We keep getting asked for a small remote dredge by people who run farm lagoons and tailings ponds. They want the sludge out without draining the pond or putting a man on the water. I want an unmanned floating dredge with a 22 kW slurry pump that goes down to the bed. It should work in 0.9 to 4.5 m of water, pass 38 mm solids and make about 4.7 bar against a shut valve on 1.3 kg/l slurry. Its lifting gear must raise the pump with 100 kg of silt and full hose on top, eight full lifts a shift. Sand eats pumps, so worn parts must come out at the pond side without stripping the motor.

It has to fit what customers have. A bank winch hauls it to and fro, pulls up to 5 kN and ends in a shackle with a 16 mm pin. The floating hose has a 4 inch class 150 flange. The shore cabinet's frequency drive gives 460 V three-phase at 38 A, plus a control cable with 2 A for charging. Anything electrical under water is IP68. If the radio drops, the load must hold, and a stop on board or ashore must stop everything. It lies out in full sun all summer.

For the road: 2.59 m wide at most, 2.2 m high, nothing longer than our 6.7 m truck bed, and under 2,200 kg. Afloat it may be 4.2 m wide. We'd build 20 a year, for under 55,000 dollars each. We have a general metal shop with laser, brake, saws, benders, lathes, mills and welding. Outside we can get grey iron and ordinary alloy steel castings, forgings, extrusions, injection and rotational moulding (broad pieces to 2 m, slim ones to 3.2 m), heat treatment, galvanising, rubber and electronics.

**Design reasoning**

**What the pond and the road ask**

The bed lies up to 4.5 m down, but for the road the machine may stand only 2.2 m high. The bank winch can pull 5 kN, far more than dragging needs: about 0.5 kN of sled friction plus 0.65 kN of wind and water. I size the hoist for sled, pump and 100 kg of silt, and the guides for a float that gets caught while the winch keeps pulling.

**Getting a pump to the bed and back**

1. *Straight down, not on a boom.* A boom at 45 degrees would have to be 4.5 / sin 45° = 6.4 m long, on a float of about 3 m. A pump on a rope alone is simple, but swings when the shore winch drags it. So the pump stands on a sled, hangs on an 8 mm wire rope and is guided by two masts 1.0 m apart. The stroke is 4,390 mm.

2. *Masts of 48 x 8 mm tube in 42CrMo4, 5,930 mm long.* One piece fits the truck bed. Each draws out upward after its socket bolt is removed. At full depth the free length is 4,390 mm, and the bank winch pulls on the sled 230 mm lower, so the lever to the guides is 4,620 mm. Normal drag gives 0.325 kN x 4,620 mm / 8,713 mm³ = 172 MPa per mast. The winch's full 5 kN would give 1,330 MPa, so it pulls through a link that parts at 1.5 kN: 0.75 kN per mast, or 398 MPa, against a yield of 650. S355 would bend. The full 5 kN is allowed only on the tow eyes, with the sled raised.

3. *Hoist on 12 V.* Sled and pump are estimated at 741 kg; with 100 kg of silt that is 841 x 9.81 = 8.3 kN. The winch gives 3.2 N m x 216 x 0.8 / 0.061 m = 9 kN at 77 mm/s, so a lift takes 57 s and 125 A x 57 s = 2 Ah. Eight lifts need 16 Ah. The 2 A from shore and a 15 W solar module return about 20 Ah a shift to a 100 Ah battery. A battery also raises the sled when the mains fails.

4. *Load limits in the sheave's pin.* The controller ends a lift at 10 kN. A second channel drops the line contactor at 11 kN without the controller. The winch stalls at 18 kN, which would put about 35 kN on a 30 kN pin, so this second trip matters. The load brake holds when radio or current is lost.

**Wide afloat, narrow on the truck**

5. *Pontoons on arms that draw out.* A fixed float within 2.59 m gives up stability. The two pontoons move out 635 mm each, from 1,070 to 1,705 mm off centre, which multiplies their share of the roll stiffness by (1,705 / 1,070)² = 2.5. The arms are 80 mm box in 90 mm sleeves, with 4 mm of play for tolerances and zinc, and locked by pins. A pontoon pushed right under loads each arm with 1.35 kN x 845 mm, about 30 MPa.

6. *Rotomoulded HDPE floats, filled with foam.* A welded aluminium hull costs welding hours on every machine. Three moulds (hull half, deck half, pontoon) make 40 shots each a year, and this serves the price. The hull is 2.68 x 1.72 m, too broad for the moulder in one piece, so two like halves are welded amidships. Floats and pontoons hold about 2.44 m³: 23.9 kN of lift against 1,950 kg x 9.81 = 19.1 kN.

7. *Steel carries the hoist's load.* Four M20 tie rods join deck frame and skid brackets through steel sleeves. The 64 mm tunnels leave 15 mm round each sleeve for moulding tolerance and the sun's heat. Foam pads press the floats up against the frame. Apart from their own lift and the pads, the floats are loaded only by bumpers and tow eyes: each tow eye pulls on a rod that runs through the upper float to a plate in the well.

**A pump that sand will wear out**

8. *Direct drive.* A six-pole motor at 1,200 rpm gives 22,000 / 125.7 = 175 N m with no gearbox. The 400 mm impeller has a rim speed of 25 m/s, from which I estimate 37 m at shut-off, or 4.7 bar at 1.3 kg/l.

9. *Semi-open impeller, strainer holes of 38 mm.* The vanes are 45 mm high, so what passes the strainer passes the pump. An agitator below the strainer loosens the bed.

10. *Wet end in 42CrMo4, hardened to 48 HRC where sand scours it.* High-chrome iron would last longer, but our foundries don't pour it, and a special foundry for 20 sets a year works against the price. A 450 HB liner protects the wall behind the impeller. The wear plate adjusts on three bolts and three jack screws to 1 mm under the vanes, and takes up 6 mm of wear.

11. *Wear parts leave downward.* The volute's bore is 406 mm, the impeller and liner are 400 mm, and the sled plate's eye is 424 mm with notches for the wear plate's lugs. The motor stays shut. The volute is the exception: it needs the pump off its sled.

12. *Two mechanical seals in oil, with grease and two lip seals below.* The lips run on a hardened sleeve that can be changed. The shaft is 70 mm at the seals, because the impeller hangs about 310 mm below the middle of the lower bearing and the seals need stiffness.

**How the pieces are made**

- Beams, posts, arms and masts: sawn stock, drilled. Plates and gussets: laser cut. Deck frame and sled: welded, then hot-dip galvanised.
- Guide tubes and mast sockets: bored after welding. Shims set each guide over its socket.
- Skids, runners and discharge elbow: bent tube.
- Hood and flap: 2 mm aluminium 5052, cut, folded and powder coated.
- Volute, wear plate, impeller, agitator: sand cast with draft, machined soft, hardened; all but the agitator have their fits ground.
- Oil chamber, bearing and motor housings, terminal box: sand-cast grey iron, turned or milled at the joints.
- Shaft and sleeve: turned and ground stainless 420. Guide bushes: turned acetal.
- Bought: winch, frameless motor, bearings, seals, load pin, battery, contactors, radio, stop button, solar module, hinges, links, clamps, hood sign, trestles.

**Hose and cables**

The elbow sends the hose aft and down, under the hull, with the mains cable strapped to it, so nothing has to be paid out from the deck. The cable is clamped to the cage three times. The control cable chains the stop buttons on board and ashore, so either one stops hoist and pump.

**Order of assembly**

1. Build the pump upward from the volute; add elbow and terminal box.
2. Bolt it to the sled; fit sleeve, liner, impeller, wear plate, agitator and strainer from below; add the cage.
3. Fit winch, sheave, electrics, hood and guides to the frame.
4. Weld and foam the floats; tie skids, floats and frame together.
5. Bring the sled under the float, feed the masts down through the guides, bolt them and add the collars.
6. Reeve the rope, slide in the pontoons and pin them.

**Check against the brief**

- Depth 0.9 to 4.5 m: met by estimate. With the deck 155 mm clear at the bow, the skids draw 0.75 m. At the lower stop the runners reach about 5.0 m. Freeboard to be tested, and so is the motor's temperature in 0.9 m, where more than half of its housing stands in air; that heat must be worked out first.
- 22 kW, 38 mm solids: met. 4.7 bar: to be tested.
- Hoist with 100 kg: to be tested; it needs 8.3 of 9 kN before the full hose's weight and friction in sheave and guides. These two must be added up before release: above 0.7 kN together, the winch needs a higher gear ratio. Eight lifts: to be tested; the charge sum covers lifting, not the current for lowering or for the controls, which has yet to be added.
- Road width 2.54 of 2.59 m, height 1.95 of 2.2 m with the masts out, longest piece 5.93 of 6.7 m: met.
- Working width 3.81 of 4.2 m: met. Mass 1,950 of 2,200 kg: met by estimate, without the eight trestles, which may weigh 250 / 8 = 31 kg each if they ride along.
- Bank winch's 5 kN: missed at work, where the link parts at 1.5 kN. It is allowed on the tow eyes with the sled raised, and their seat on the plastic is to be tested. Question to the buyer: is that 1.5 kN enough at work?
- Summer sun: not shown. The tunnels lie 1,106 mm from the floats' middle, so 1% of moulding tolerance takes 11 of their 15 mm, and at 0.15 mm per metre and kelvin the other 4 mm are gone after 24 K of warming. Wider tunnels or a closer tolerance must be settled before the moulds are cut. The plastic's life is to be tested; a UV-stabilised grade isn't in the model yet. The heat at battery and control box under the hood is still to be calculated.
- Hose flange (eight M16 on 190.5 mm), shackle (16 mm pin in a 17 mm eye) and supply (460 V, 38 A): met. IP68: to be tested. Radio loss: met in the circuit, to be tested. Stops: met in the circuit for pump and hoist; missed for the bank winch, which isn't in the chain. The chain must also hold in a contactor in that winch's supply, to be fitted on the bank. Question to the buyer: is that winch electric, and at what voltage and current? Only then can the contactor be chosen.
- Wear parts at the pond side: met from below for strainer, agitator, wear plate, impeller, liner and sleeve. Met for the volute too, but with more work: the sled is drawn from under the float, its cage unbolted and the pump lifted off. The volute's eight screws, 50 mm long with their heads, then come out between flanges 189 - 2 x 24 = 141 mm apart, and the motor stays shut.
- 55,000 dollars: not costed, and release waits for that. Shared moulds, stock sections and ordinary steel castings serve it.

Weak spots, which I accept where nothing must change:

- The mast's bolt hole lies in the plane of bending. If silt holds the sled upright when the link parts, the net section there sees up to about 480 of 650 MPa. Normal drag then gives 480 x 0.325 / 0.75 = 208 MPa, to and fro, before the hole's notch. Its fatigue isn't shown: it stays open until that is worked out or the bolt is turned across the pull.
- A caught float is tipped with an estimated 1.5 kN x 4.9 m, from the link up to the water, = 7.4 kN m and rights itself with 9. A shear pin of 1.8 kN would let it come to 8.8 kN m; the one of 1.5 kN is still 30% above the normal drag of 1.15 kN. The 9 kN m and the drag are estimates, to be measured afloat before the pin is settled.
- At the 10 kN cut-out the bow has only about 70 mm of freeboard. Two fitters forward would bring it to the water with the sled raised, so the winch is serviced with the sled landed or ashore. A sign on the hood's front, above the winch, says so.
- With the masts out, the sled hangs on the rope alone. For the road it must be lowered the 75 mm from its top stop until the runners stand on the truck bed beside the skids, and be lashed there. Whenever someone works under it, trestles must carry both skids and runners. Eight go loose with each machine, 600 mm high, with cradles for the tubes and rated for 1,000 kg each: the four under the skids bear 1,950 - 741 = 1,209 kg together, the four under the runners 741 kg.
- The wet end will wear faster than chrome iron.
- Edges of large laser-cut flats need dressing by hand before coating. The terminal lid's screws seat on cast skin. The motor housing may hold a small shrinkage void, so the first casting is sectioned before more are poured.

To the buyer: the model that follows doesn't have the bank winch's stop or the trestles yet. That stop holds up its release, and so do your answers on that winch's supply and on the 1.5 kN.

design.py (build123d, millimetres) builds the pieces and their assembly, and ends with product, the parts list, where each made piece names the folder of its shop programs. Its other words: bodies: what moves as one, the first standing still; joins: how the copies of a body hold; joints: a tree, each at 0 in the pose drawn; after: joints that move first; holds_by: the pair that keeps a setting, or hand, or load; loose: taken away before the rest moves; stops: copies that meet at the end of a range; couples: gears, screws, belts and cables; cables: drawn only; order: each copy with the way it comes from, and how far; show: about six seconds of the product at work; comes_out: pulls right out; digs: goes into the ground; in_place: wound, tied or threaded where it sits; yearly: how many are made in a year; spec: the ratings, loads, sizes and flows of such a product; drives: what moves each axis; tools: tool points with their payload; balances: it walks, flies, swims or balances. Part 1 of 5:

FILE: design.py
"""Remote mini dredge: a float with a hoist tower, and a 22 kW slurry pump on a sled below it. Bow at -y."""
import functools
import math

from build123d import *


SIDES = (1, -1)
UP, DOWN, RIGHT, LEFT, AFT, FORE = (0, 0, 1), (0, 0, -1), (1, 0, 0), (-1, 0, 0), (0, 1, 0), (0, -1, 0)
ON_TOP, BELOW = (Align.CENTER, Align.CENTER, Align.MIN), (Align.CENTER, Align.CENTER, Align.MAX)
PITCH = {3: 0.5, 4: 0.7, 5: 0.8, 6: 1, 8: 1.25, 10: 1.5, 12: 1.75, 16: 2, 20: 2.5}
CLEAR = {3: 3.4, 4: 4.5, 5: 5.5, 6: 6.6, 8: 9, 10: 11, 12: 13.5, 16: 17.5, 20: 22}
HEXAGON = {6: (10, 4), 8: (13, 5.3), 10: (16, 6.4), 12: (18, 7.5), 16: (24, 10), 20: (30, 12.5)}  # ISO 4017: across flats, head
LOCK_NUT = {10: (8.4, 11.4), 12: (10.8, 14.4), 16: (14.8, 19.6), 20: (18, 24)}  # ISO 7040: hexagon, overall
SUNK_HEAD = 2.24  # ISO 10642: the head, in diameters


def sin(degrees):
    return math.sin(math.radians(degrees))


def cos(degrees):
    return math.cos(math.radians(degrees))


def tan(degrees):
    return math.tan(math.radians(degrees))


def polar(radius, degrees):
    return radius * cos(degrees), radius * sin(degrees)


# Stock: box sections are (width, height, wall, corner radius), tubes (diameter, wall)
CROSS_BOX, SLEEVE_BOX, ARM_BOX = (90, 90, 8, 12), (90, 90, 3, 6), (80, 80, 6, 12)  # 4 mm of play, for the tolerances, the seam and the zinc
LONG_BOX, POST_BOX, HEAD_BOX = (60, 80, 8, 12), (60, 60, 6, 9), (60, 60, 8, 12)
BUMPER_BOX, SIDE_BOX, LEG_BOX = (40, 70, 4, 6), (60, 40, 5, 8), (50, 50, 5, 8)
SKID_TUBE, RUNNER_TUBE, MAST_TUBE, GUIDE_TUBE = (140, 5), (60, 5), (48, 8), (70, 6)  # masts: precision tube EN 10305-1
SOCKET_TUBE, CRUSH_TUBE, SPACER_TUBE, RISER_TUBE = (60, 7), (33.7, 4), (25, 3.5), (114.3, 6)  # riser: 4 inch pipe

# Hull: a lower and an upper float, each in two like halves that are welded amidships; one moulding is too large
HULL_BOTTOM, DECK, HULL_HALF, BOW, BOW_R = 1680, 2230, 860, 1340, 955
HULL_DEPTH, HULL_STEP, STEP_IN, LIP_R, EDGE_R, HULL_DRAFT = DECK - HULL_BOTTOM, 270, 30, 20, 50, 2
DECK_HEIGHT, BOW_CENTRE = HULL_DEPTH - HULL_STEP, BOW - BOW_R
HULL_WALL, SEAM_R, DECK_FILL = 10, 18, (0, 1100, DECK_HEIGHT)
TUNNEL_D = 64  # 15 mm round each sleeve, for the moulding's 1% and the sun's heat
RECESS, WELL, WELL_R = (1240, 1580, 50), (620, 960), 150  # the well is no larger than pump and cage need, for buoyancy
GUIDE_SLOT, SLOT_R, TIP_POCKET, POCKET_AT = (1120, 160), 50, (106, 160), (540, 710)  # room for the guide tubes, and for the runners' tips
WELL_REACH = (GUIDE_SLOT[0] / 2 + 25, WELL[1] / 2 + 25)
PORT_D, PORT_DEPTH, PORT_Z, PORT_ANGLE, PORT_Y = 127, 90, 140, 28, 630
BUMPER_R, BUMPER_ARC, BUMPER_Z = 1000, 92, 2125
BUMPER_IN, SPACER_LENGTH, SPACER_HOLE, KEY_HOLE = BUMPER_R - BUMPER_BOX[0] / 2 - 0.1, BUMPER_BOX[0] + 1, 25.25, 20
# Each tow eye pulls on a rod that runs through the upper float to a plate in the well
TOW_ROD, TOW_PLATE, TOW_PAD_T, LINER_TUBE, LINER_SPAN = 980, 150, 10, (25, 3), (WELL[1] / 2 + 7, BOW - 7)
# The bumper stands on rubber buffers alone; each is screwed into an insert in a boss that is welded into the skin
INSERT_D, INSERT_LENGTH, INSERT_ANGLES, BUFFER, BOSS = 25, 30, (-40, -14, 14, 40), (60, 29), (80, 50)
BUFFER_STUD, BUFFER_THREAD = 27, 14
PORT_IN = STEP_IN + (HULL_STEP - PORT_Z) * tan(HULL_DRAFT) + 1

# Pontoons, and the arms on which they draw out from the transport width to 3.81 m
PONTOON_D, PONTOON_LENGTH, PONTOON_DOME, PONTOON_WALL = 400, 2990, 65, 12
PONTOON_X, PONTOON_Y, PONTOON_Z, ARM_PITCH, WORKING_WIDTH = 1070, 270, 2030, 1400, 3810
ARM_YS = (PONTOON_Y - ARM_PITCH / 2, PONTOON_Y + ARM_PITCH / 2)
ARM_TRAVEL = WORKING_WIDTH / 2 - PONTOON_X - PONTOON_D / 2
ARM_ROOT, ARM_TIP, PIN_X, PIN_D, PIN_LENGTH, ARM_HOLE = 10, 930, 800, 16, 117, 21  # the arm's holes take up its play in the sleeve
SHOE_T, SHOE_WIDTH, SHOE_ARC, WEB_T = 5, 200, (100, 160), 8
BAND_WIDTH, BAND_T, FILL_D, BUNG_R = 25, 1.5, 25, 150
DOME_R = ((PONTOON_D / 2) ** 2 + PONTOON_DOME ** 2) / (2 * PONTOON_DOME)
FLUTE_AT, FLUTE_R, FLUTE_CURVE, FLUTE_EDGE = (165, -1475), 48, 1200, 22

# Skids
SKID_X, SKID_Z, SKID_HALF, SKID_R, SKID_TIP, CAP_T = 670, 1395, 940, 245, 5, 5
BRACKET_Y, CLIP_PITCH, CLIP_T, CLIP_WIDTH, SOLE_T, SEAT_T = 880, 280, 6, 60, 10, 20
CLIP_HALF, CLIP_TOP = SKID_TUBE[0] / 2 + 0.25 + CLIP_T, SKID_Z + SKID_TUBE[0] / 2 + CLIP_T
CLIP_LINE = [(s * (CLIP_HALF - CLIP_T / 2), z) for s, z in ((-1, -30), (-1, CLIP_TOP - SKID_Z - CLIP_T / 2), (1, CLIP_TOP - SKID_Z - CLIP_T / 2), (1, -30))]
CLIP_BENDS = (8, 8)
FLOAT_PAD_T, FLOAT_PAD_GAP, BRACKET_SEAT = 25, 17, (90, 190, 12)  # foam pads press the floats up against the frame, and give as they swell
SEAT_TOP = HULL_BOTTOM - FLOAT_PAD_GAP
STRUT_LENGTH, TIE_ROD = SEAT_TOP - SEAT_T - CLIP_TOP - SOLE_T, 710

# Deck frame and tower
CROSS_HALF, POST_X, HEAD_Z, LUG_TOP = 730, 410, 3135, 3275
HEAD_HALF, LUG_T, LUG_GUSSET = 432, 20, (70, 50, 10)  # a sling pulls the lugs inward, against their gussets
BEAM_Z, BEAM_TOP = DECK + CROSS_BOX[1] / 2, DECK + CROSS_BOX[1]
LONG_Z, LONG_TOP = BEAM_TOP + LONG_BOX[1] / 2, BEAM_TOP + LONG_BOX[1]
LONG_ENDS = (-BRACKET_Y + 5, ARM_YS[1] + 30)
TOWER_IN, TOWER_OUT = POST_X - POST_BOX[0] / 2, POST_X + POST_BOX[0] / 2
HEAD_UNDER, HEAD_TOP = HEAD_Z - HEAD_BOX[1] / 2, HEAD_Z + HEAD_BOX[1] / 2
STAY_TOP, STAY_FOOT, STAY_T, FOOT_T = (-10, HEAD_Z), (-535, 2495), 8, 10
FOOT_BOLT_YS, HOOD_SCREW_YS, POST_BOLT_ZS = (-680, -600), (-300, 250, 480), (2780, 3070)
PLATE_T = 8

STROKE, RISE = 4390, 1400
MAST_X, MAST_TOP, GUIDE_TOP, BUSH_FLANGE, BUSH_LENGTH, BUSH_PLAY = 500, 6100, 3040, 12, 80, 1.5  # the stroke needs the masts this high above the hood
GUIDE_LUG_ZS, GUIDE_LUG_T, GUIDE_SCREW_Y, BUSH_SCREW = (LONG_Z, 2600, 2940, 3000), 20, 12, 70
SOCKET_BORE, BUSH_SEAT, GUIDE_SHIM = MAST_TUBE[0] + 1, (60, 70), 3  # both bores are cut after welding; the shims set each guide over its socket
COLLAR_Z, COLLAR_HEIGHT, COLLAR_D = GUIDE_TOP + STROKE - RISE, 50, SOCKET_TUBE[0]
ROPE_D, DRUM_D, SHEAVE_R, SHEAVE_Z, SHEAVE_WIDTH, CHEEK_GAP = 8, 114, 60, 2965, 28, 32
LOAD_PIN_D, SHEAVE_BUSH_D, SHEAVE_RIM, KEEPER_D = 30, 38, 136, 12
GROOVE_R, GROOVE_FLARE, GROOVE_LIP = 4.3, 50, 1.5  # DIN 15061, for 8 mm rope
FLAG_T, FLAG_SCREWS = 6, [(45, s * 13) for s in SIDES]  # the load pin's flag
KEEPER_AT = polar(SHEAVE_RIM / 2 + 2 + KEEPER_D / 2, 60)  # keeps a slack rope in its groove
WINCH_Y, WINCH_AXIS, WINCH_FOOT = -548, 80, (254, 114.3)  # the winch makers' standard foot, four M10
WINCH_Z = BEAM_TOP + PLATE_T + WINCH_AXIS
SENSOR_X, SENSOR_Z, SENSOR_D, SENSOR_LENGTH, SENSOR_GAP = 265, 2664, 30, 70, 4

# Hood and flap: lines are (y, z) in the middle of the sheet
HOOD_T, HOOD_BOTTOM, CREASE_R = 2, BEAM_TOP + 5, 150
HOOD_LINE, HOOD_BENDS = [(-35, 3097), (-320, 2862), (-505, 2515), (-480, 2502)], (CREASE_R, 3)
HOOD_OUT, HOOD_TOP, HOOD_REAR = TOWER_OUT + HOOD_T, 3098, 560
HINGE_XS, HINGE_Y, HINGE_Z, HINGE_RISE, HINGE_SCREW = (300, 150, -150, -300), 52, 3112, 14, 30
HINGE_SCREW_XS = [x + s * HINGE_SCREW for x in HINGE_XS for s in SIDES]
FLAP_OPEN, FLAP_SHUT, FLAP_HALF, FLAP_BEND = 12, -40, HOOD_OUT + 4, 26
FLAP_MID = HINGE_RISE + HOOD_T / 2
FLAP_LINE = [(-19, FLAP_MID), (420, FLAP_MID), (420 + 440 * cos(FLAP_BEND), FLAP_MID - 440 * sin(FLAP_BEND))]
FLAP_SCREW, DOUBLER_T, LEAF_T = 45, 4, 7
LEAF_TOP = HINGE_RISE - DOUBLER_T
SOLAR, SOLAR_DOWN, SOLAR_SCREWS, SOLAR_LEAD_X = (385, 270, 30), 160, (350, 200), -140
SOLAR_HOLE, ANTENNA_HOLE = 20, 10.5  # for the grommets
SIGN, SIGN_SCREWS = (240, 120, 6), (210, 90)  # on the hood's front: the bow can't carry fitters while the sled is raised

# Electrics on the shelf under the flap
SHELF_Y, SHELF_DEPTH, SHELF_TOP = 310, 300, LONG_TOP + PLATE_T
BATTERY, BATTERY_X, STRAP_T, STRAP_WIDTH, STRAP_BOLT = (330, 173, 215), 195, 3, 40, 110  # BCI group 31
STRAP_LINE = [(s * y, z) for s, way in ((-1, 1), (1, -1)) for y, z in ((124, STRAP_T / 2), (BATTERY[1] / 2 + 1.7, STRAP_T / 2), (BATTERY[1] / 2 + 1.7, BATTERY[2] + STRAP_T / 2))[::way]]
STRAP_BENDS = (4, 4, 4, 4)
CASE, CASE_X, CASE_WALL, CASE_SCREWS, CASE_CORNERS, CASE_EARS, LID_HEIGHT = (300, 280, 100), -200, 4, (240, 220), (276, 256), (324, 240), 30
CHASSIS, CHASSIS_Z, CHASSIS_T, STANDOFF = (266, 246, 16), 14, 5, 10
BOARD, BOARD_AT, BOARD_HOLES = (100, 100, 1.6), (-62, -10), (90, 90)
BOARD_PLUGS = {"supply": (26, -42), "solar": (-26, -42), "limit": (0, -42), "coils": (30, 42), "line": (14, 42), "radio": (-6, 42), "load": (-26, 42), "stop": (42, -27), "shore": (-43, -8)}
CONTACTOR_AT, LINE_AT, FUSE_AT, RECEIVER_AT, UNIT_SCREWS = (65, -55), (65, 20), (65, 80), (-62, 85), 96
ISOLATOR, ISOLATOR_AT, ISOLATOR_STUDS = (64, 56, 50), (95, 120), ((-14, 32), (14, 32))
POWER_GLANDS = [((CASE[0] / 2, y, 72), RIGHT) for y in (80, -73)] + [((x, -CASE[1] / 2, 72), FORE) for x in (-118, -88)]
SIGNAL_GLANDS = [((-CASE[0] / 2, y, 65), LEFT) for y in (-60, -25, 10, 45)] + [((-118, CASE[1] / 2, 72), AFT)]
SHORE_GLAND, SHORE_D, SHORE_CLAMP_Y = ((-85, CASE[1] / 2, 72), AFT), 16, 760
CASE_GLANDS = ((20, POWER_GLANDS), (12, SIGNAL_GLANDS), (25, [SHORE_GLAND]))
STOP_X, STOP_BOX, STOP_GLAND_Z = -560, (72, 72, 66), 18  # on the aft cross beam, in reach from a boat

# Sled
RUNNER_X, RUNNER_HALF, RUNNER_R, RUNNER_BEND, RUNNER_TIP = 545, 330, 380, 80, 66
BAR_Y, BAR_HALF, SLED_T, SLED_PLATE = 265, 575, 10, (1130, 600)
SLED_EYE, SLED_NOTCH = 424, (250, 80)  # the pump's wear parts come out downward through the plate
SLED_WINDOW, SLED_WINDOWS = (140, 165, 25), (780, 245)  # let the water in under a sled that has settled in the silt
BAR_UNDER = RUNNER_TUBE[0] + SIDE_BOX[1]
SLED_TOP = BAR_UNDER + POST_BOX[1] + SLED_T
SOCKET_TOP, MAST_BOLT_Z, GUSSET_T, GUSSET_HEIGHT = 360, 325, 8, 115
GUIDE_BOTTOM = SOCKET_TOP + RISE
STRAINER_D, STRAINER_HEIGHT, STRAINER_T, STRAINER_HOLE, STRAINER_HOLES, STRAINER_EYE = 352, 56, 4, 38, 20, 138
STRAINER_FLANGE, STRAINER_PCD, FLOOR_HOLES, VANE_SLOT = (408, 336, 6), 384, (270, 15), 26
LEG_X, LEG_LEAN, LEG_FOOT, CAGE_BOLT_X, APEX_T = 250, 12, SLED_TOP + FOOT_T, 315, 12
RUNG_Z, TIE_Z, GUARD_Z, GUARD_HEIGHT, GUARD_FRONT, GUARD_T = 480, 866, 782, 115, -350, 6
RIVET_NUT, CABLE_Z, LOW_CLAMP_Z, MAINS_D, CLAMP_RISE = (13, 19), 925, 480, 26, 24
TRAVERSE_LUG, TRAVERSE_PIN = (65, 42, 12), 40  # the shore winch pulls on the sled itself, through a link that parts before the masts bend
LINK_D, LINK_FORK, LINK_LENGTH = 32, 28, 100

# Pump: heights of the joint faces above the runners
VOLUTE_Z, OIL_Z, BEARING_Z, MOTOR_Z, COVER_Z, EYE_Z = SLED_TOP, 338, 527, 640, 1200, 1297
FLANGE_D, FLANGE_T, FLANGE_PCD, FLANGE_BOLTS, NECK_D, MOTOR_D = 292, 24, 268, 8, 230, 254
OIL_SPIGOT, BEARING_SPIGOT, STATOR_D, WEAR_SPIGOT, FIT = 200, 190, 226, 406, 0.08
ACCESS_D, PIN_SPOT, JOINT_PIN, MOTOR_ROD, ROD_SEAT = 17.5, polar(FLANGE_PCD / 2, 90 / FLANGE_BOLTS), (8, 20), 630, 20  # a dowel clocks each joint
CORD, GROOVE_DEPTH, GROOVE_WIDTH = 4, 3.2, 5.6
VOLUTE_MID, VOLUTE_R, VOLUTE_GROWTH, VOLUTE_HALF, VOLUTE_WALL, TONGUE_R = 84, 257, 14, 72, 18, 4
WEAR_D, PUMP_PCD, PUMP_BOLT_ANGLE, WEAR_FACE, INTAKE_D = 490, 460, 40, 222, 152  # 6 inch intake
WEAR_WALL, VOLUTE_FLOOR = 22, 216  # the floor is raised over the bolts' threads
# The wear plate slides in the volute's bore; at each of its three lugs a bolt draws it up and a screw holds it off, which sets 1 mm under the vanes and takes up their wear
TAKE_UP, WEAR_FLANGE, WEAR_RIM, WEAR_PLAY, WEAR_SEAL_Z = 6, 18, 415, 0.3, 190
WEAR_Z, WEAR_LUG, WEAR_LUG_ANGLES, WEAR_PCD, JACK_ANGLE, WEAR_SEAT = VOLUTE_Z - TAKE_UP - WEAR_FLANGE, (243, 70, 17), (60, 180, 300), 450, 4.5, (26, 2)
OUTLET_X, OUTLET_Y, OUTLET_D, OUTLET_TURN = 235, 300, 102, 45
PIPE_FLANGE_D, PIPE_PCD, PIPE_HOLE, PIPE_FLANGE_T = 228.6, 190.5, 19, 20  # ASME B16.5 class 150, 4 inch
OUTLET_FLANGE, OUTLET_HOLES = (184, 160), (144, 120)
RISER_LEAD, RISER_R, RISER_BEND, RISER_RUN, RISER_ROLL, HOSE_D, TAIL_LENGTH = 25, 175, 47, 130, 111, 126, 160  # the hose leaves aft and 15 degrees down, under the hull
GASKET_T, GASKET_GAP = 2, 1.7
IMPELLER_D, IMPELLER_Z, VANE_HEIGHT, SHROUD_T, HUB_Z, VANES = 400, WEAR_FACE + 1, 45, 16, 224, 4
BACK_VANES, BACK_VANE, BACK_GAP = 8, (12, 8), 3
HUB_TOP = IMPELLER_Z + VANE_HEIGHT + SHROUD_T + BACK_VANE[1]
BACK_LINER_T, BACK_LINER_PCD, BACK_LINER_SCREWS = 10, 160, 6
NOSE_Z = HUB_TOP + BACK_GAP + BACK_LINER_T
AGITATOR_Z, AGITATOR_BORE, AGITATOR_POCKET, DOWEL_R, DOWEL_D = 35, 23, (48, 48), 26, 6
SHAFT_Z, SHAFT_TOP, NOSE_D, SEAL_D, SEAT_D, ROTOR_SEAT, SHAFT_COLLAR = 236, 1246, 40, 70, 92, 75, 87
NOSE_PLAY, SLEEVE_PLAY = 0.08, 0.04  # impeller and sleeve slide on
SLEEVE_BORE, SLEEVE_TOP = 56, 330
RING_FIT, ROTOR_FIT, STATOR_FIT, RUBBER_FIT = 0.02, 0.08, 0.09, 0.08  # interferences
KEY, KEY_Z = (12, 8, 50), 265  # DIN 6885 A
LOWER_BEARING, LOWER_BEARING_Z, BEARING_SHOULDER, NUT_ROOM = (75, 160, 68.3), 521, 140, (104, 501)  # 3315
UPPER_BEARING, UPPER_BEARING_Z = (45, 100, 25), 1215  # 6309
RETAINER_Z, RETAINER_T, RETAINER_PCD = LOWER_BEARING_Z + LOWER_BEARING[2], 12, 182
CORE_Z, CORE_LENGTH, ROTOR_D, AIR_GAP = 700, 380, 155, 0.5
OIL_FLOOR, OIL_ROOF, SEAL_BOSS = 369, 507, 132  # the upper seal hangs in a boss, 13 mm under the oil
SEAL_LENGTH, SEAL_SEAT = 60, 12  # l1k of EN 12756 for a 70 mm shaft
SEAL_HEAD = SEAL_LENGTH - SEAL_SEAT
UPPER_SEAL_Z = OIL_FLOOR + 2 * SEAL_HEAD  # the two heads stand back to back
LIP_SEAL, SEAT_PLATE, SEAT_PCD, BAFFLE, BAFFLE_BEND = (90, 10), (130, 86, 3), 112, (68, 90, 90), 3
LIP_SEALS, GREASE_ROOM, GREASE_Z, NIPPLE_D, NIPPLE_THREAD = 2, (84, 353), 348, 10, 9  # M10 x 1; grease fills the room under the lower seal, and flushes out past the lips
DRAIN_Z, PROBE_Z, LEVEL_Z, PLUG_D, PLUG_THREAD = 375, 430, 483, 12, 14  # M12 x 1.5
PLUG_FACE, PLUG_SEAT, BONDED_SEAL, STATOR_SCREW_Z = NECK_D / 2 - 2, 22, (19, 12.7, 1.5), 985
COVER_T = 22
COVER_TOP = COVER_Z + COVER_T
APEX_TOP, STAY_HOLE, WIDE_WASHER = COVER_Z + (COVER_T - FOOT_T) / 2, 20, (35, 13, 5)  # the stays meet the middle of the cover's rim, with 6 mm to spare each way
TERMINAL, TERMINAL_Z, TERMINAL_WALL, TERMINAL_FLOOR, TERMINAL_DRAFT = (250, 220, 85), 1025, 12, 16, 2
PAD, PAD_Y, PAD_SCREWS, LEAD_Z, LEAD_D = (84, 200), 138, (56, 120), 1098, 30
LID_T, GLAND_X, GLAND_Y, GLAND_DEEP, EARTH_AT = 10, -45, 106.5, 50, (-85, 40)
GLAND_SEATS, FRAME_EARTH, EARTH_WINDOW = ((40, 60), (12, 22)), (0, -72), 26  # thread and spot face; the earth core goes through the box to the motor's own iron
TERMINAL_Y = -PAD_Y - GASKET_GAP
RISER_CORNER, RISER_REACH = (straight + RISER_R * tan(RISER_BEND / 2) for straight in (RISER_LEAD, RISER_RUN))


def leg_y(z):
    """The middle of an A-frame's leg at that height."""
    return BAR_Y - (z - LEG_FOOT) * tan(LEG_LEAN)


LEG_HALF = LEG_BOX[1] / 2 / cos(LEG_LEAN)
APEX_Y = leg_y(APEX_TOP - APEX_T)
GUARD_END = -leg_y(GUARD_Z) - LEG_HALF
GUARD_LINE = [(GUARD_END, -LEG_X), (GUARD_FRONT + GUARD_T / 2, -LEG_X), (GUARD_FRONT + GUARD_T / 2, LEG_X), (GUARD_END, LEG_X)]
GUARD_BENDS = (12, 12)


# ---- Shared sketches, cutters and places

def at(point, way=UP, across=None):
    """The place at a point whose z runs along way, and whose x runs along across."""
    return Plane(point, x_dir=across or (AFT if abs(Vector(way).normalized().X) > 0.999 else Vector(RIGHT) - Vector(way).normalized() * Vector(way).normalized().X), z_dir=way).location


def corners(size):
    return [(sx * size[0] / 2, sy * size[1] / 2) for sx in SIDES for sy in SIDES]


def bolt_circle(diameter, count, start=0):
    return [polar(diameter / 2, start + k * 360 / count) for k in range(count)]


def box_section(width, height, wall, radius):
    with BuildSketch() as section:
        RectangleRounded(width, height, radius)
        RectangleRounded(width - 2 * wall, height - 2 * wall, radius - wall, mode=Mode.SUBTRACT)
    return section.sketch


def ring(outer, inner):
    with BuildSketch() as section:
        Circle(outer / 2)
        Circle(inner / 2, mode=Mode.SUBTRACT)
    return section.sketch


def tube_section(diameter, wall):
    return ring(diameter, diameter - 2 * wall)


def outline(points, radius=0):
    """A polygon; radius rounds all of its corners, or those that a dict names by their number."""
    with BuildSketch() as shape:
        with BuildLine():
            Polyline(*points, close=True)
        make_face()
        for k, r in (radius if isinstance(radius, dict) else dict.fromkeys(range(len(points)), radius)).items():
            if r:
                fillet(shape.vertices().sort_by_distance((*points[k], 0))[0], r)
    return Sketch([face if face.normal_at().Z > 0 else -face for face in shape.faces()])


def lathe_section(profile):
    """Half a section about z, from (diameter, z) points."""
    return Plane.XZ * outline([(d / 2, z) for d, z in profile])


def strip_section(line, bends, thickness):
    """The section of a bent sheet, from the line through its middle and the inside radius of each bend."""
    points = [Vector(p) for p in line]
    normals = [(b - a).normalized().rotate(Axis.Z, 90) for a, b in zip(points, points[1:])]
    mitres = [(m + n) / (1 + m.dot(n)) for m, n in zip([normals[0], *normals], [*normals, normals[-1]])]
    left, right = ([(q.X, q.Y) for q in (p + m * s * thickness / 2 for p, m in zip(points, mitres))] for s in SIDES)
    radii = {}
    for k, radius in enumerate(bends, 1):
        turns_left = normals[k - 1].cross(normals[k]).Z > 0
        radii[k], radii[2 * len(line) - 1 - k] = radius + thickness * (not turns_left), radius + thickness * turns_left
    return outline(left + right[::-1], radii)


def drilled_hole(diameter, depth):
    """Down from z = 0, ending in the drill's point."""
    with BuildPart() as cutter:
        revolve(lathe_section([(0, 0), (diameter, 0), (diameter, -depth), (0, -depth - 0.3 * diameter)]), Axis.Z)
    return cutter.part


def tapped_hole(size, depth):
    """A blind thread, down from z = 0, with the core hole that runs on below it."""
    core, end = size - PITCH[size], -depth - 2 * PITCH[size]
    with BuildPart() as cutter:
        revolve(lathe_section([(0, 0), (size, 0), (size, -depth), (core, -depth), (core, end), (0, end - 0.3 * core)]), Axis.Z)
    return cutter.part


def level(builder, z):
    """The edges that lie flat at that height."""
    return builder.edges().filter_by(lambda edge: all(abs(edge.position_at(u).Z - z) < 0.01 for u in (0, 0.4, 1)))


def ski_path(half, radius, angle, tip):
    """A straight along y with both ends bent up."""
    corner = half + radius * tan(angle / 2)
    run, rise = polar(radius * tan(angle / 2) + tip, angle)
    with BuildLine(Plane.YZ) as path:
        FilletPolyline((-corner - run, rise), (-corner, 0), (corner, 0), (corner + run, rise), radius=radius)
    return path.wire()


def ski_ends(half, radius, angle, tip):
    y, z = half + radius * sin(angle) + tip * cos(angle), radius * (1 - cos(angle)) + tip * sin(angle)
    return [at((0, s * y, z), (0, s * cos(angle), sin(angle))) for s in SIDES]


def on_bow(end, angle, radius, z):
    """A place on the round bow (end -1) or stern (1) that looks outward."""
    return at((radius * sin(angle), end * (BOW_CENTRE + radius * cos(angle)), z), (sin(angle), end * cos(angle), 0), UP)


SKID_SHAPE, RUNNER_SHAPE = (SKID_HALF, SKID_R, 90, SKID_TIP), (RUNNER_HALF, RUNNER_R, RUNNER_BEND, RUNNER_TIP)
PORTS = [on_bow(1, s * PORT_ANGLE, BOW_R - PORT_IN, PORT_Z) for s in SIDES] + [at((s * (HULL_HALF - PORT_IN), PORT_Y, PORT_Z), (s, 0, 0)) for s in SIDES]
INSERTS = [on_bow(1, angle, BUMPER_IN - BUFFER[1], BUMPER_Z - HULL_BOTTOM - HULL_STEP) for angle in INSERT_ANGLES]
BUNG_WAY = Vector(0, -math.sqrt(DOME_R ** 2 - BUNG_R ** 2), BUNG_R)
BUNG_AT = at(Vector(0, DOME_R - PONTOON_LENGTH / 2) + BUNG_WAY, BUNG_WAY)
LINER_AT = at((0, BOW, BUMPER_Z - HULL_BOTTOM - HULL_STEP), AFT)
HOOD_SLOPE = (Vector(0, *HOOD_LINE[0]) - Vector(0, *HOOD_LINE[1])).normalized()
HOOD_NORMAL = Vector(RIGHT).cross(HOOD_SLOPE)
SOLAR_PLACE = at(Vector(0, *HOOD_LINE[0]) - HOOD_SLOPE * SOLAR_DOWN + HOOD_NORMAL * HOOD_T / 2, HOOD_NORMAL)
SIGN_TOP, SIGN_FOOT = (Vector(0, *spot) for spot in HOOD_LINE[1:3])
SIGN_NORMAL = Vector(RIGHT).cross((SIGN_TOP - SIGN_FOOT).normalized())
SIGN_PLACE = at((SIGN_TOP + SIGN_FOOT) / 2 + SIGN_NORMAL * HOOD_T / 2, SIGN_NORMAL)
FLANGE_HOLES = bolt_circle(FLANGE_PCD, FLANGE_BOLTS, 180 / FLANGE_BOLTS)
STAGGERED_HOLES = bolt_circle(FLANGE_PCD, FLANGE_BOLTS)
PIPE_HOLES = bolt_circle(PIPE_PCD, 8, 22.5)
WEAR_HOLES, JACK_HOLES = ([polar(WEAR_PCD / 2, angle + s * JACK_ANGLE) for angle in WEAR_LUG_ANGLES] for s in SIDES)
PUMP_HOLES, STRAINER_SCREWS, LINER_SCREWS = corners(polar(PUMP_PCD, PUMP_BOLT_ANGLE)), bolt_circle(STRAINER_PCD, 4, 45), bolt_circle(BACK_LINER_PCD, BACK_LINER_SCREWS)
MAINS_GLAND, PROBE_GLAND = (at((GLAND_X * s, s * GLAND_Y, GLAND_DEEP), (0, s, 0)) for s in SIDES)
OIL_PORTS = [at((0, s * PLUG_FACE, z - OIL_Z), (0, s, 0)) for s, z in ((1, LEVEL_Z), (1, DRAIN_Z), (-1, PROBE_Z))]
GREASE_PORT, GREASE_WAY = at((FLANGE_D / 2, 0, GREASE_Z - OIL_Z), RIGHT), (FLANGE_D - GREASE_ROOM[0]) / 2 + 1


# ---- Hull and pontoons

def hull_plan(inset):
    radius, half = BOW_R - inset, HULL_HALF - inset
    corner = BOW_CENTRE + math.sqrt(radius ** 2 - half ** 2)
    with BuildSketch() as plan:
        with BuildLine():
            for s in SIDES:
                Line((s * half, -corner), (s * half, corner))
                ThreePointArc((half, s * corner), (0, s * (BOW - inset)), (-half, s * corner))
        make_face()
        fillet(plan.vertices(), 300 - inset)
    return Sketch([face if face.normal_at().Z > 0 else -face for face in plan.faces()])


def well(mouth, waist, inset):
    """The well with its slots for the guides, which narrows from the height of its mouth to where the floats meet"""
    depth = abs(mouth - waist)
    grow = inset + (depth + inset) * tan(HULL_DRAFT)
    (x, y), (slot_x, slot_y) = ((a / 2 + grow, b / 2 + grow) for a, b in (WELL, GUIDE_SLOT))
    quarter = [((slot_x, slot_y), SLOT_R + grow), ((x, slot_y), SLOT_R - grow), ((x, y), WELL_R + grow)]
    plan = [((sx * a, sy * b), radius) for sx, sy in ((1, 1), (-1, 1), (-1, -1), (1, -1)) for (a, b), radius in quarter[::sx * sy]]
    with BuildPart() as opening:
        extrude(at((0, 0, mouth), DOWN if mouth > waist else UP) * outline([spot for spot, _ in plan], {k: radius for k, (_, radius) in enumerate(plan)}), depth + 1, taper=HULL_DRAFT)
    return opening.part


def tip_pockets(inset):
    """In the ceiling of the recess, for the tips of the runners"""
    radius, mouth, top = TIP_POCKET[0] / 2 + inset, RECESS[2] + inset, TIP_POCKET[1] + inset
    lip = TIP_POCKET[0] / 2 + 14
    section = outline([(0, mouth - 1), (lip, mouth - 1), (lip, mouth), (radius, mouth), (radius - (top - mouth) * tan(HULL_DRAFT), top), (0, top)], {3: 13 - inset, 4: 10 + inset})
    with BuildPart() as pocket:
        revolve(Plane.XZ * section, Axis.Z)
    return [Pos(s * POCKET_AT[0], POCKET_AT[1]) * pocket.part for s in SIDES]


def tunnels(height, waist, inset):
    """Moulded through a float for the tie rods, with rounded mouths"""
    wall = lambda z: (TUNNEL_D / 2 + inset + abs(z - waist) * tan(1), z)
    low, high, mouth = inset, height - inset, TUNNEL_D + 30
    section = outline([(0, low - 1), (mouth, low - 1), (mouth, low), wall(low), wall(waist), wall(high), (mouth, high), (mouth, high + 1), (0, high + 1)], dict.fromkeys((3, 5), SEAM_R - inset))
    with BuildPart() as tunnel:
        revolve(Plane.XZ * section, Axis.Z)
    return [Pos(s * SKID_X, BRACKET_Y) * tunnel.part for s in SIDES]


def in_the_middle(edges, half):
    return edges.filter_by(lambda edge: abs(edge.center().X) < half[0] and abs(edge.center().Y) < half[1])


@functools.cache
def deck_body(inset=0):
    """Half of the upper float as a solid, or with an inset the room inside its skin."""
    top = DECK_HEIGHT - inset
    with BuildPart() as deck:
        extrude(Pos(0, 0, inset) * hull_plan(inset * (1 + tan(HULL_DRAFT))), top - inset)
        draft(deck.faces().filter_by(Axis.Z, reverse=True), Plane.XY.offset(inset), HULL_DRAFT)
        fillet(level(deck, top), EDGE_R - inset)
        fillet(level(deck, inset), LIP_R - inset)
        add(well(top, inset, inset), mode=Mode.SUBTRACT)
        fillet(in_the_middle(level(deck, top) + level(deck, inset), WELL_REACH), LIP_R - inset)
        split(bisect_by=Plane((0, inset, 0), z_dir=AFT))
        fillet(deck.edges().group_by(Axis.Y)[0], SEAM_R - inset)
        add(tunnels(DECK_HEIGHT, LIP_R, inset), mode=Mode.SUBTRACT)
    return deck.part


@functools.cache
def hull_body(inset=0):
    """Half of the lower float, likewise."""
    top, ceiling = HULL_STEP - inset, RECESS[2] + inset
    with BuildPart() as hull:
        extrude(Pos(0, 0, inset) * hull_plan(STEP_IN + inset * (1 + tan(HULL_DRAFT))), top - inset)
        draft(hull.faces().filter_by(Axis.Z, reverse=True), Plane.XY.offset(top), -HULL_DRAFT)
        fillet(level(hull, inset), EDGE_R - inset)
        fillet(level(hull, top), LIP_R - inset)
        with BuildSketch(Plane.XY.offset(inset)):
            RectangleRounded(RECESS[0] + 2 * inset, RECESS[1] + 2 * inset, 80 + inset)
        extrude(amount=RECESS[2], taper=HULL_DRAFT, mode=Mode.SUBTRACT)
        fillet(level(hull, ceiling), 10 + inset)
        fillet(in_the_middle(level(hull, inset), (RECESS[0] / 2 + inset + 1, RECESS[1] / 2 + inset + 1)), LIP_R - inset)
        add(well(ceiling, top, inset), mode=Mode.SUBTRACT)
        fillet(in_the_middle(level(hull, top) + level(hull, ceiling), WELL_REACH), LIP_R - inset)
        split(bisect_by=Plane((0, inset, 0), z_dir=AFT))
        fillet(hull.edges().group_by(Axis.Y)[0], SEAM_R - inset)
        add(tunnels(HULL_STEP, HULL_STEP - LIP_R, inset) + tip_pockets(inset), mode=Mode.SUBTRACT)
    return hull.part


def make_deck_half():
    with BuildPart() as deck:
        add(deck_body())
        add(deck_body(HULL_WALL), mode=Mode.SUBTRACT)
        with Locations(*INSERTS):
            Hole(BOSS[0] / 2, 30)
        with Locations(LINER_AT):
            Hole(LINER_TUBE[0] / 2, BOW - WELL[1] / 2)
        with Locations(DECK_FILL):
            Hole(FILL_D / 2, 2 * HULL_WALL)
    return deck.part


def make_hull_half():
    with BuildPart() as hull:
        add(hull_body())
        add(hull_body(HULL_WALL), mode=Mode.SUBTRACT)
        with Locations(*PORTS):
            Hole(PORT_D / 2, 30)
    return hull.part


def make_port_cup():
    """Welded into each of the round openings of the hull."""
    with BuildPart() as cup:
        revolve(lathe_section(CUP_PROFILE), Axis.Z)
    return cup.part


def make_bumper_boss():
    """Spreads a buffer's load round its weld in the skin, and holds the whole length of the insert"""
    with BuildPart() as boss:
        revolve(lathe_section(BOSS_PROFILE), Axis.Z)
    return boss.part


BOSS_PROFILE = [(0, -BOSS[1]), (BOSS[0] - 2.4, -BOSS[1]), (BOSS[0] - 0.4, 1 - BOSS[1]), (BOSS[0] - 0.4, 0), (INSERT_D, 0), (INSERT_D, -INSERT_LENGTH - 2), (0, -INSERT_LENGTH - 2)]
CUP_PROFILE = [(0, -PORT_DEPTH), (PORT_D - 2.4, -PORT_DEPTH), (PORT_D - 0.4, 1 - PORT_DEPTH), (PORT_D - 0.4, 0), (PORT_D - 12, 0), (PORT_D - 14, -1), (PORT_D - 14, 8 - PORT_DEPTH), (0, 8 - PORT_DEPTH)]


def flute(inset):
    with BuildPart() as cutter:
        with BuildSketch(Plane.XZ):
            Rectangle(2 * FLUTE_R, PONTOON_D, align=(Align.MIN, Align.CENTER))
            with Locations((FLUTE_R + FLUTE_CURVE, 0)):
                Circle(FLUTE_CURVE - inset, mode=Mode.SUBTRACT)
        revolve(axis=Axis.Z)
    return cutter.part


@functools.cache
def pontoon_body(inset=0):
    radius, half = PONTOON_D / 2, PONTOON_LENGTH / 2
    rim = half - DOME_R + math.sqrt((DOME_R - inset) ** 2 - (radius - inset) ** 2)
    with BuildPart() as pontoon:
        with BuildSketch() as section:
            with BuildLine():
                Line((0, inset - half), (0, half - inset))
                Line((radius - inset, -rim), (radius - inset, rim))
                for s in SIDES:
                    TangentArc((0, s * (half - inset)), (radius - inset, s * rim), tangent=(1, 0))
            make_face()
            fillet(section.vertices().group_by(Axis.X)[-1], 40 - inset)
        revolve(axis=Axis.Y)
        with Locations(Pos(FLUTE_AT) * Rot(0, 0, -90)):  # a flute in the outer edge of the nose, curved for draft
            add(flute(inset), mode=Mode.SUBTRACT)
        fillet(pontoon.faces().sort_by_distance((*FLUTE_AT, 0))[0].edges(), FLUTE_EDGE - inset)
    return pontoon.part


def make_pontoon():
    with BuildPart() as pontoon:
        add(pontoon_body())
        add(pontoon_body(PONTOON_WALL), mode=Mode.SUBTRACT)
        with Locations(BUNG_AT):
            Hole(FILL_D / 2, 2 * PONTOON_WALL)  # the foam is poured in here
    return pontoon.part


def make_arm():
    with BuildPart() as arm:
        extrude(Plane.YZ.offset(ARM_ROOT) * box_section(*ARM_BOX), ARM_TIP - ARM_ROOT)
        with Locations(*[at((x, 0, 0), AFT) for x in (PIN_X, PIN_X - ARM_TRAVEL)]):
            Hole(ARM_HOLE / 2, ARM_BOX[0])
    return arm.part


def make_saddle_web():
    """Drawn about the pontoon's axis; its inner edge is the arm's stop."""
    stop, top = HULL_HALF - PONTOON_X, BEAM_Z + ARM_BOX[1] / 2 - 14 - PONTOON_Z
    radius, (high, low) = PONTOON_D / 2 + SHOE_T, SHOE_ARC
    with BuildPart() as web:
        with BuildSketch():
            with BuildLine():
                Polyline(polar(radius, low - 5), (stop, DECK - PONTOON_Z), (stop, top), (ARM_TIP - PONTOON_X - 8, top), polar(radius + 12, high + 5), polar(radius, high + 5))
                ThreePointArc(polar(radius, high + 5), polar(radius, (high + low) / 2), polar(radius, low - 5))
            make_face()
        extrude(amount=WEB_T, dir=UP)
    return web.part


def make_saddle_shoe():
    with BuildPart() as shoe:
        with BuildSketch(Plane.XZ):
            with Locations((PONTOON_D / 2 + SHOE_T / 2, 0)):
                Rectangle(SHOE_T, SHOE_WIDTH)
        revolve(axis=Axis.Z, revolution_arc=SHOE_ARC[1] - SHOE_ARC[0])
    return shoe.part


def make_bumper():
    with BuildPart() as bumper:
        revolve(Rot(0, 0, -BUMPER_ARC / 2) * Pos(BUMPER_R, 0) * (Plane.XZ * box_section(*BUMPER_BOX)), Axis.Z, BUMPER_ARC)
        with Locations(at((BUMPER_R, 0, 0), RIGHT)):
            Hole(SPACER_HOLE / 2, BUMPER_BOX[0])
        for diameter, s in ((KEY_HOLE, 1), (CLEAR[12], -1)):  # the screws clamp the inner wall, and are reached through the outer
            with Locations(*[at((*polar(BUMPER_R + s * BUMPER_BOX[0] / 2, a), 0), (*polar(s, a), 0), UP) for a in INSERT_ANGLES]):
                Hole(diameter / 2, 10)
    return bumper.part


def make_bumper_spacer():
    """Welded through the box, which its bolt would crush otherwise"""
    with BuildPart() as spacer:
        extrude(tube_section(*SPACER_TUBE), SPACER_LENGTH)
    return spacer.part


def make_tow_liner():
    with BuildPart() as liner:
        extrude(tube_section(*LINER_TUBE), LINER_SPAN[1] - LINER_SPAN[0])
    return liner.part


def make_tow_plate():
    with BuildPart() as plate:
        extrude(ring(TOW_PLATE, CLEAR[16]), PLATE_T)
    return plate.part


def make_tow_pad():
    """Beds the plate on the well's drafted wall."""
    with BuildPart() as pad:
        extrude(ring(TOW_PLATE, CLEAR[16]), TOW_PAD_T)
    return pad.part


def make_bumper_cap():
    with BuildPart() as cap:
        with BuildSketch():
            RectangleRounded(BUMPER_BOX[0] - 3, BUMPER_BOX[1] - 3, 5)
        extrude(amount=STRAINER_T)
    return cap.part


# ---- Skids and their brackets

def make_skid():
    with BuildPart() as skid:
        sweep(ski_ends(*SKID_SHAPE)[1] * tube_section(*SKID_TUBE), ski_path(*SKID_SHAPE))
        with Locations(*[at((0, s * y, 0), RIGHT) for s in SIDES for y in (BRACKET_Y, BRACKET_Y - CLIP_PITCH)]):
            Hole(SPACER_HOLE / 2, SKID_TUBE[0])
    return skid.part


def make_skid_spacer():
    """Welded through the skid at each bolt, so that the skid stays dry inside and adds buoyancy"""
    with BuildPart() as spacer:
        extrude(tube_section(*SPACER_TUBE), 2 * (CLIP_HALF - CLIP_T))
    return spacer.part


def make_skid_cap():
    with BuildPart() as cap:
        Cylinder(SKID_TUBE[0] / 2 - 3, CAP_T, align=(Align.CENTER, Align.CENTER, Align.MIN))
    return cap.part


def make_skid_clip():
    with BuildPart() as clip:
        extrude(Plane.YZ * strip_section(CLIP_LINE, CLIP_BENDS, CLIP_T), CLIP_WIDTH / 2, both=True)
        with Locations(at((0, 0, 0), AFT)):
            Hole(CLEAR[16] / 2)
    return clip.part


def make_bracket_sole():
    with BuildPart() as sole:
        with BuildSketch():
            with Locations((0, -CLIP_PITCH / 2 + 10)):
                RectangleRounded(76, CLIP_PITCH + 60, 6)
            Circle(8, mode=Mode.SUBTRACT)  # drains the strut
        extrude(amount=SOLE_T)
    return sole.part


def make_bracket_strut():
    with BuildPart() as strut:
        extrude(box_section(*POST_BOX), STRUT_LENGTH)
        with Locations(at((0, POST_BOX[1] / 2, 25), AFT)):
            Hole(6, 10)  # galvanising vent
    return strut.part


def make_bracket_gusset():
    with BuildPart() as gusset:
        extrude(outline([(0, 0), (190, 0), (190, 10), (15, 65), (0, 65)]), GUSSET_T)
    return gusset.part


def make_bracket_seat():
    with BuildPart() as seat:
        with BuildSketch():
            RectangleRounded(*BRACKET_SEAT)
        extrude(amount=SEAT_T)
        Hole(20 / 2)
    return seat.part


def make_float_pad():
    with BuildPart() as pad:
        with BuildSketch():
            RectangleRounded(*BRACKET_SEAT)
            Circle(CRUSH_TUBE[0] / 2 + 0.5, mode=Mode.SUBTRACT)
        extrude(amount=FLOAT_PAD_T)
    return pad.part


def make_crush_sleeve():
    """Sawn to the measured height of the two floats, plus the pad's gap"""
    with BuildPart() as sleeve:
        extrude(tube_section(*CRUSH_TUBE), DECK - SEAT_TOP)
    return sleeve.part


# ---- Deck frame and tower

def make_cross_beam():
    with BuildPart() as beam:
        extrude(Plane.YZ * box_section(*CROSS_BOX), CROSS_HALF, both=True)
        with GridLocations(2 * SKID_X, 0, 2, 1):
            Hole(CLEAR[20] / 2)
        with Locations(*[(STOP_X + s * UNIT_SCREWS / 2, 0, CROSS_BOX[1] / 2) for s in SIDES]):
            Hole(4 / 2, 10)  # M4, for the stop box
    return beam.part


def make_arm_sleeve():
    with BuildPart() as sleeve:
        extrude(Plane.YZ * box_section(*SLEEVE_BOX), HULL_HALF, both=True)
        with Locations(*[at((s * PIN_X, 0, 0), AFT) for s in SIDES]):
            Hole(PIN_D / 2 + 0.25, SLEEVE_BOX[0])
    return sleeve.part


def make_long_beam():
    """Its outer wall, at +x, is tapped for the hood and the stay's foot."""
    with BuildPart() as beam:
        extrude(at((0, LONG_ENDS[0], 0), AFT) * box_section(*LONG_BOX), LONG_ENDS[1] - LONG_ENDS[0])
        for size, ys in ((8, FOOT_BOLT_YS), (6, HOOD_SCREW_YS)):
            with Locations(*[at((LONG_BOX[0] / 2, y, 0), RIGHT) for y in ys]):
                Hole(size / 2, 10)
        with Locations(*[at((0, s * GUIDE_SCREW_Y, 0), RIGHT) for s in SIDES]):
            Hole(CLEAR[10] / 2, LONG_BOX[0])
    return beam.part


def make_tower_post():
    with BuildPart() as post:
        extrude(box_section(*POST_BOX), HEAD_UNDER - LONG_TOP)
        with Locations(*[at((0, s * GUIDE_SCREW_Y, z - LONG_TOP), RIGHT) for s in SIDES for z in GUIDE_LUG_ZS[1:]]):
            Hole(CLEAR[10] / 2, POST_BOX[0])
        with Locations(*[at((POST_BOX[0] / 2, s * GUIDE_SCREW_Y, z - LONG_TOP), RIGHT) for s in SIDES for z in POST_BOLT_ZS]):
            Hole(6 / 2, 10)
    return post.part


def make_head_beam():
    with BuildPart() as beam:
        extrude(Plane.YZ * box_section(*HEAD_BOX), HEAD_HALF, both=True)
        for diameter, way in ((10, 1), (ANTENNA_HOLE, -1)):  # M10 for the antenna, whose lead comes out below
            with Locations((0, 0, way * HEAD_BOX[1] / 2)):
                Hole(diameter / 2, 10)
        with Locations(*[(x, 0, -HEAD_BOX[1] / 2) for x in HINGE_SCREW_XS]):
            Hole(6 / 2, 10)
    return beam.part


def make_lifting_lug():
    top = LUG_TOP - HEAD_Z
    with BuildPart() as lug:
        extrude(outline([(-29, -30), (29, -30), (29, 35), (24, top), (-24, top), (-29, 35)], {0: 4, 1: 4, 3: 22, 4: 22}), LUG_T)
        with Locations((0, top - 26)):
            Hole(11)
        with Locations((STAY_TOP[0], STAY_TOP[1] - HEAD_Z)):
            Hole(10 / 2)
    return lug.part


def make_lug_gusset():
    length, height, thickness = LUG_GUSSET
    with BuildPart() as gusset:
        extrude(outline([(0, 0), (length, 0), (length, 8), (8, height), (0, height)]), thickness)
    return gusset.part


def make_sheave_cheek():
    """Drawn about the sheave's pin."""
    top = HEAD_UNDER - SHEAVE_Z
    with BuildPart() as cheek:
        extrude(outline([(SHEAVE_R + 22, top), (SHEAVE_R - 22, top), (-52, -32), (SHEAVE_R + 22, -32)], {2: 28, 3: 20}), FOOT_T)
        Hole(LOAD_PIN_D / 2)
        with Locations(*FLAG_SCREWS):
            Hole(8 / 2)
        with Locations(KEEPER_AT):
            Hole(KEEPER_D / 2 + 0.15)
    return cheek.part


def make_rope_keeper():
    with BuildPart() as keeper:
        Cylinder(KEEPER_D / 2, CHEEK_GAP + 2 * FOOT_T)
    return keeper.part


def make_winch_plate():
    front, rear = -BRACKET_Y - 15 - WINCH_Y, ARM_YS[0] + 25 - WINCH_Y
    with BuildPart() as plate:
        extrude(outline([(-360, front), (360, front), (360, rear), (-360, rear)], 15), PLATE_T)
        with Locations(*corners(WINCH_FOOT)):
            Hole(CLEAR[10] / 2)
    return plate.part

def make_shelf():
    with BuildPart() as shelf:
        with BuildSketch():
            RectangleRounded(2 * POST_X + 20, SHELF_DEPTH, 12)
        extrude(amount=PLATE_T)
        with Locations(*[(CASE_X + x, y) for x, y in corners(CASE_EARS)]):
            Hole(6 / 2)
        with Locations(*[(BATTERY_X, s * STRAP_BOLT) for s in SIDES]):
            Hole(8 / 2)
        with Locations(ISOLATOR_AT), GridLocations(UNIT_SCREWS, 0, 2, 1):
            Hole(4 / 2)
    return shelf.part


def make_sensor_bracket():
    with BuildPart() as bracket:
        extrude(outline([(-25, -24), (TOWER_IN - SENSOR_X, -24), (TOWER_IN - SENSOR_X, 24), (-25, 24)], {0: 12, 3: 12}), CLIP_T)
        Hole(SENSOR_D / 2 + 0.25)
    return bracket.part


def make_stay():
    length = math.dist(STAY_TOP, STAY_FOOT)
    with BuildPart() as stay:
        with BuildSketch():
            SlotCenterToCenter(length, 14)
            with GridLocations(length, 0, 2, 1):
                Circle(16)
        extrude(amount=STAY_T)
        with GridLocations(length, 0, 2, 1):
            Hole(CLEAR[10] / 2)
    return stay.part


def make_stay_foot():
    """Drawn about the stay's bolt."""
    bolts = [(y - STAY_FOOT[0], LONG_Z - STAY_FOOT[1]) for y in FOOT_BOLT_YS]
    (front, z), (rear, _) = bolts
    with BuildPart() as foot:
        extrude(outline([(front - 28, z - 25), (rear + 28, z - 25), (rear + 28, z + 25), (42, 5), (-5, 42), (front - 28, z + 10)], 12), FOOT_T)
        Hole(10 / 2)
        with Locations(*bolts):
            Hole(CLEAR[8] / 2)
    return foot.part


# ---- Hoist

def make_guide_tube():
    length = GUIDE_TOP - GUIDE_BOTTOM - 2 * BUSH_FLANGE
    with BuildPart() as tube:
        extrude(tube_section(*GUIDE_TUBE), length)
        with Locations(at((0, 0, 0), DOWN), (0, 0, length)):
            add(drilled_hole(*BUSH_SEAT), mode=Mode.SUBTRACT)
        with Locations(*[at((0, GUIDE_TUBE[0] / 2, z), AFT) for z in (BUSH_SCREW - BUSH_FLANGE, length - BUSH_SCREW + BUSH_FLANGE)]):
            Hole(6 / 2, 10)
    return tube.part


def make_guide_lug():
    """Drawn about the mast; two threads in its edge take the screws that come through the post."""
    back = TOWER_OUT + GUIDE_SHIM - MAST_X
    with BuildPart() as lug:
        extrude(outline([(back, -30), (-25, -56), (56, -56), (56, 56), (-25, 56), (back, 30)], {1: 30, 2: 54, 3: 54, 4: 30}), GUIDE_LUG_T)
        Hole(GUIDE_TUBE[0] / 2 + 0.15)
        with Locations(*[at((back, s * GUIDE_SCREW_Y, GUIDE_LUG_T / 2), LEFT) for s in SIDES]):
            add(tapped_hole(10, 15), mode=Mode.SUBTRACT)
    return lug.part


def make_guide_shim():
    """Cut from sheets of 1 to 5 mm, and chosen with the masts in the guides"""
    with BuildPart() as shim:
        with BuildSketch():
            RectangleRounded(POST_BOX[1] - 10, GUIDE_LUG_T, 2)
        extrude(amount=GUIDE_SHIM)
        with GridLocations(2 * GUIDE_SCREW_Y, 0, 2, 1):
            Hole(CLEAR[10] / 2)
    return shim.part


BUSH_BORE, BUSH_D = MAST_TUBE[0] + BUSH_PLAY, BUSH_SEAT[0] - 0.2
BUSH_PROFILE = [(BUSH_BORE + 4, 0), (76, 0), (78, 1), (78, BUSH_FLANGE), (BUSH_D, BUSH_FLANGE), (BUSH_D, BUSH_LENGTH - 1), (BUSH_D - 2, BUSH_LENGTH),
                (BUSH_BORE + 4, BUSH_LENGTH), (BUSH_BORE, BUSH_LENGTH - 2), (BUSH_BORE, 2)]


def make_guide_bush():
    with BuildPart() as bush:
        revolve(lathe_section(BUSH_PROFILE), Axis.Z)
        with Locations(at((0, BUSH_D / 2, BUSH_SCREW), AFT)):
            Hole(CLEAR[6] / 2, 14)
    return bush.part


def make_mast():
    with BuildPart() as mast:
        extrude(tube_section(*MAST_TUBE), MAST_TOP - SLED_TOP)
        with Locations(*[at((0, 0, z - SLED_TOP), AFT) for z in (MAST_BOLT_Z, COLLAR_Z + COLLAR_HEIGHT / 2)]):
            Hole(12.5 / 2, MAST_TUBE[0])
    return mast.part


def sleeve_profile(outer, bore, length, lead=0.5):
    """A plain sleeve with a lead-in at each of its four edges."""
    return [(bore + 2 * lead, 0), (outer - 2 * lead, 0), (outer, lead), (outer, length - lead), (outer - 2 * lead, length), (bore + 2 * lead, length), (bore, length - lead), (bore, lead)]


SHEAVE_BUSH_PROFILE = sleeve_profile(SHEAVE_BUSH_D + 0.07, LOAD_PIN_D + 0.2, CHEEK_GAP - 1)
SHEAVE_PROFILE = sleeve_profile(SHEAVE_RIM, SHEAVE_BUSH_D, SHEAVE_WIDTH, 1)
GROOVE_CENTRE = SHEAVE_R - ROPE_D / 2 + GROOVE_R
GROOVE_APEX = GROOVE_CENTRE - GROOVE_R / sin(GROOVE_FLARE / 2)
GROOVE_HALF = (SHEAVE_RIM / 2 - GROOVE_APEX) * tan(GROOVE_FLARE / 2)


def make_mast_collar():
    with BuildPart() as collar:
        extrude(ring(SOCKET_TUBE[0], SOCKET_BORE), COLLAR_HEIGHT)
        with Locations(at((0, 0, COLLAR_HEIGHT / 2), AFT)):
            Hole(12.5 / 2)
    return collar.part


def make_sheave():
    body, middle = [(d / 2, z) for d, z in SHEAVE_PROFILE], SHEAVE_WIDTH / 2
    groove = [(SHEAVE_RIM / 2, middle - GROOVE_HALF), (GROOVE_APEX, middle), (SHEAVE_RIM / 2, middle + GROOVE_HALF)]
    with BuildPart() as sheave:
        revolve(Plane.XZ * outline(body[:3] + groove + body[3:], {3: GROOVE_LIP, 4: GROOVE_R, 5: GROOVE_LIP}), Axis.Z)
    return sheave.part


def make_sheave_bush():
    with BuildPart() as bush:
        revolve(lathe_section(SHEAVE_BUSH_PROFILE), Axis.Z)
    return bush.part


# ---- Hood, drawn from the middle of the head beam

def below_head(points):
    return [(y, z - HEAD_Z) for y, z in points]
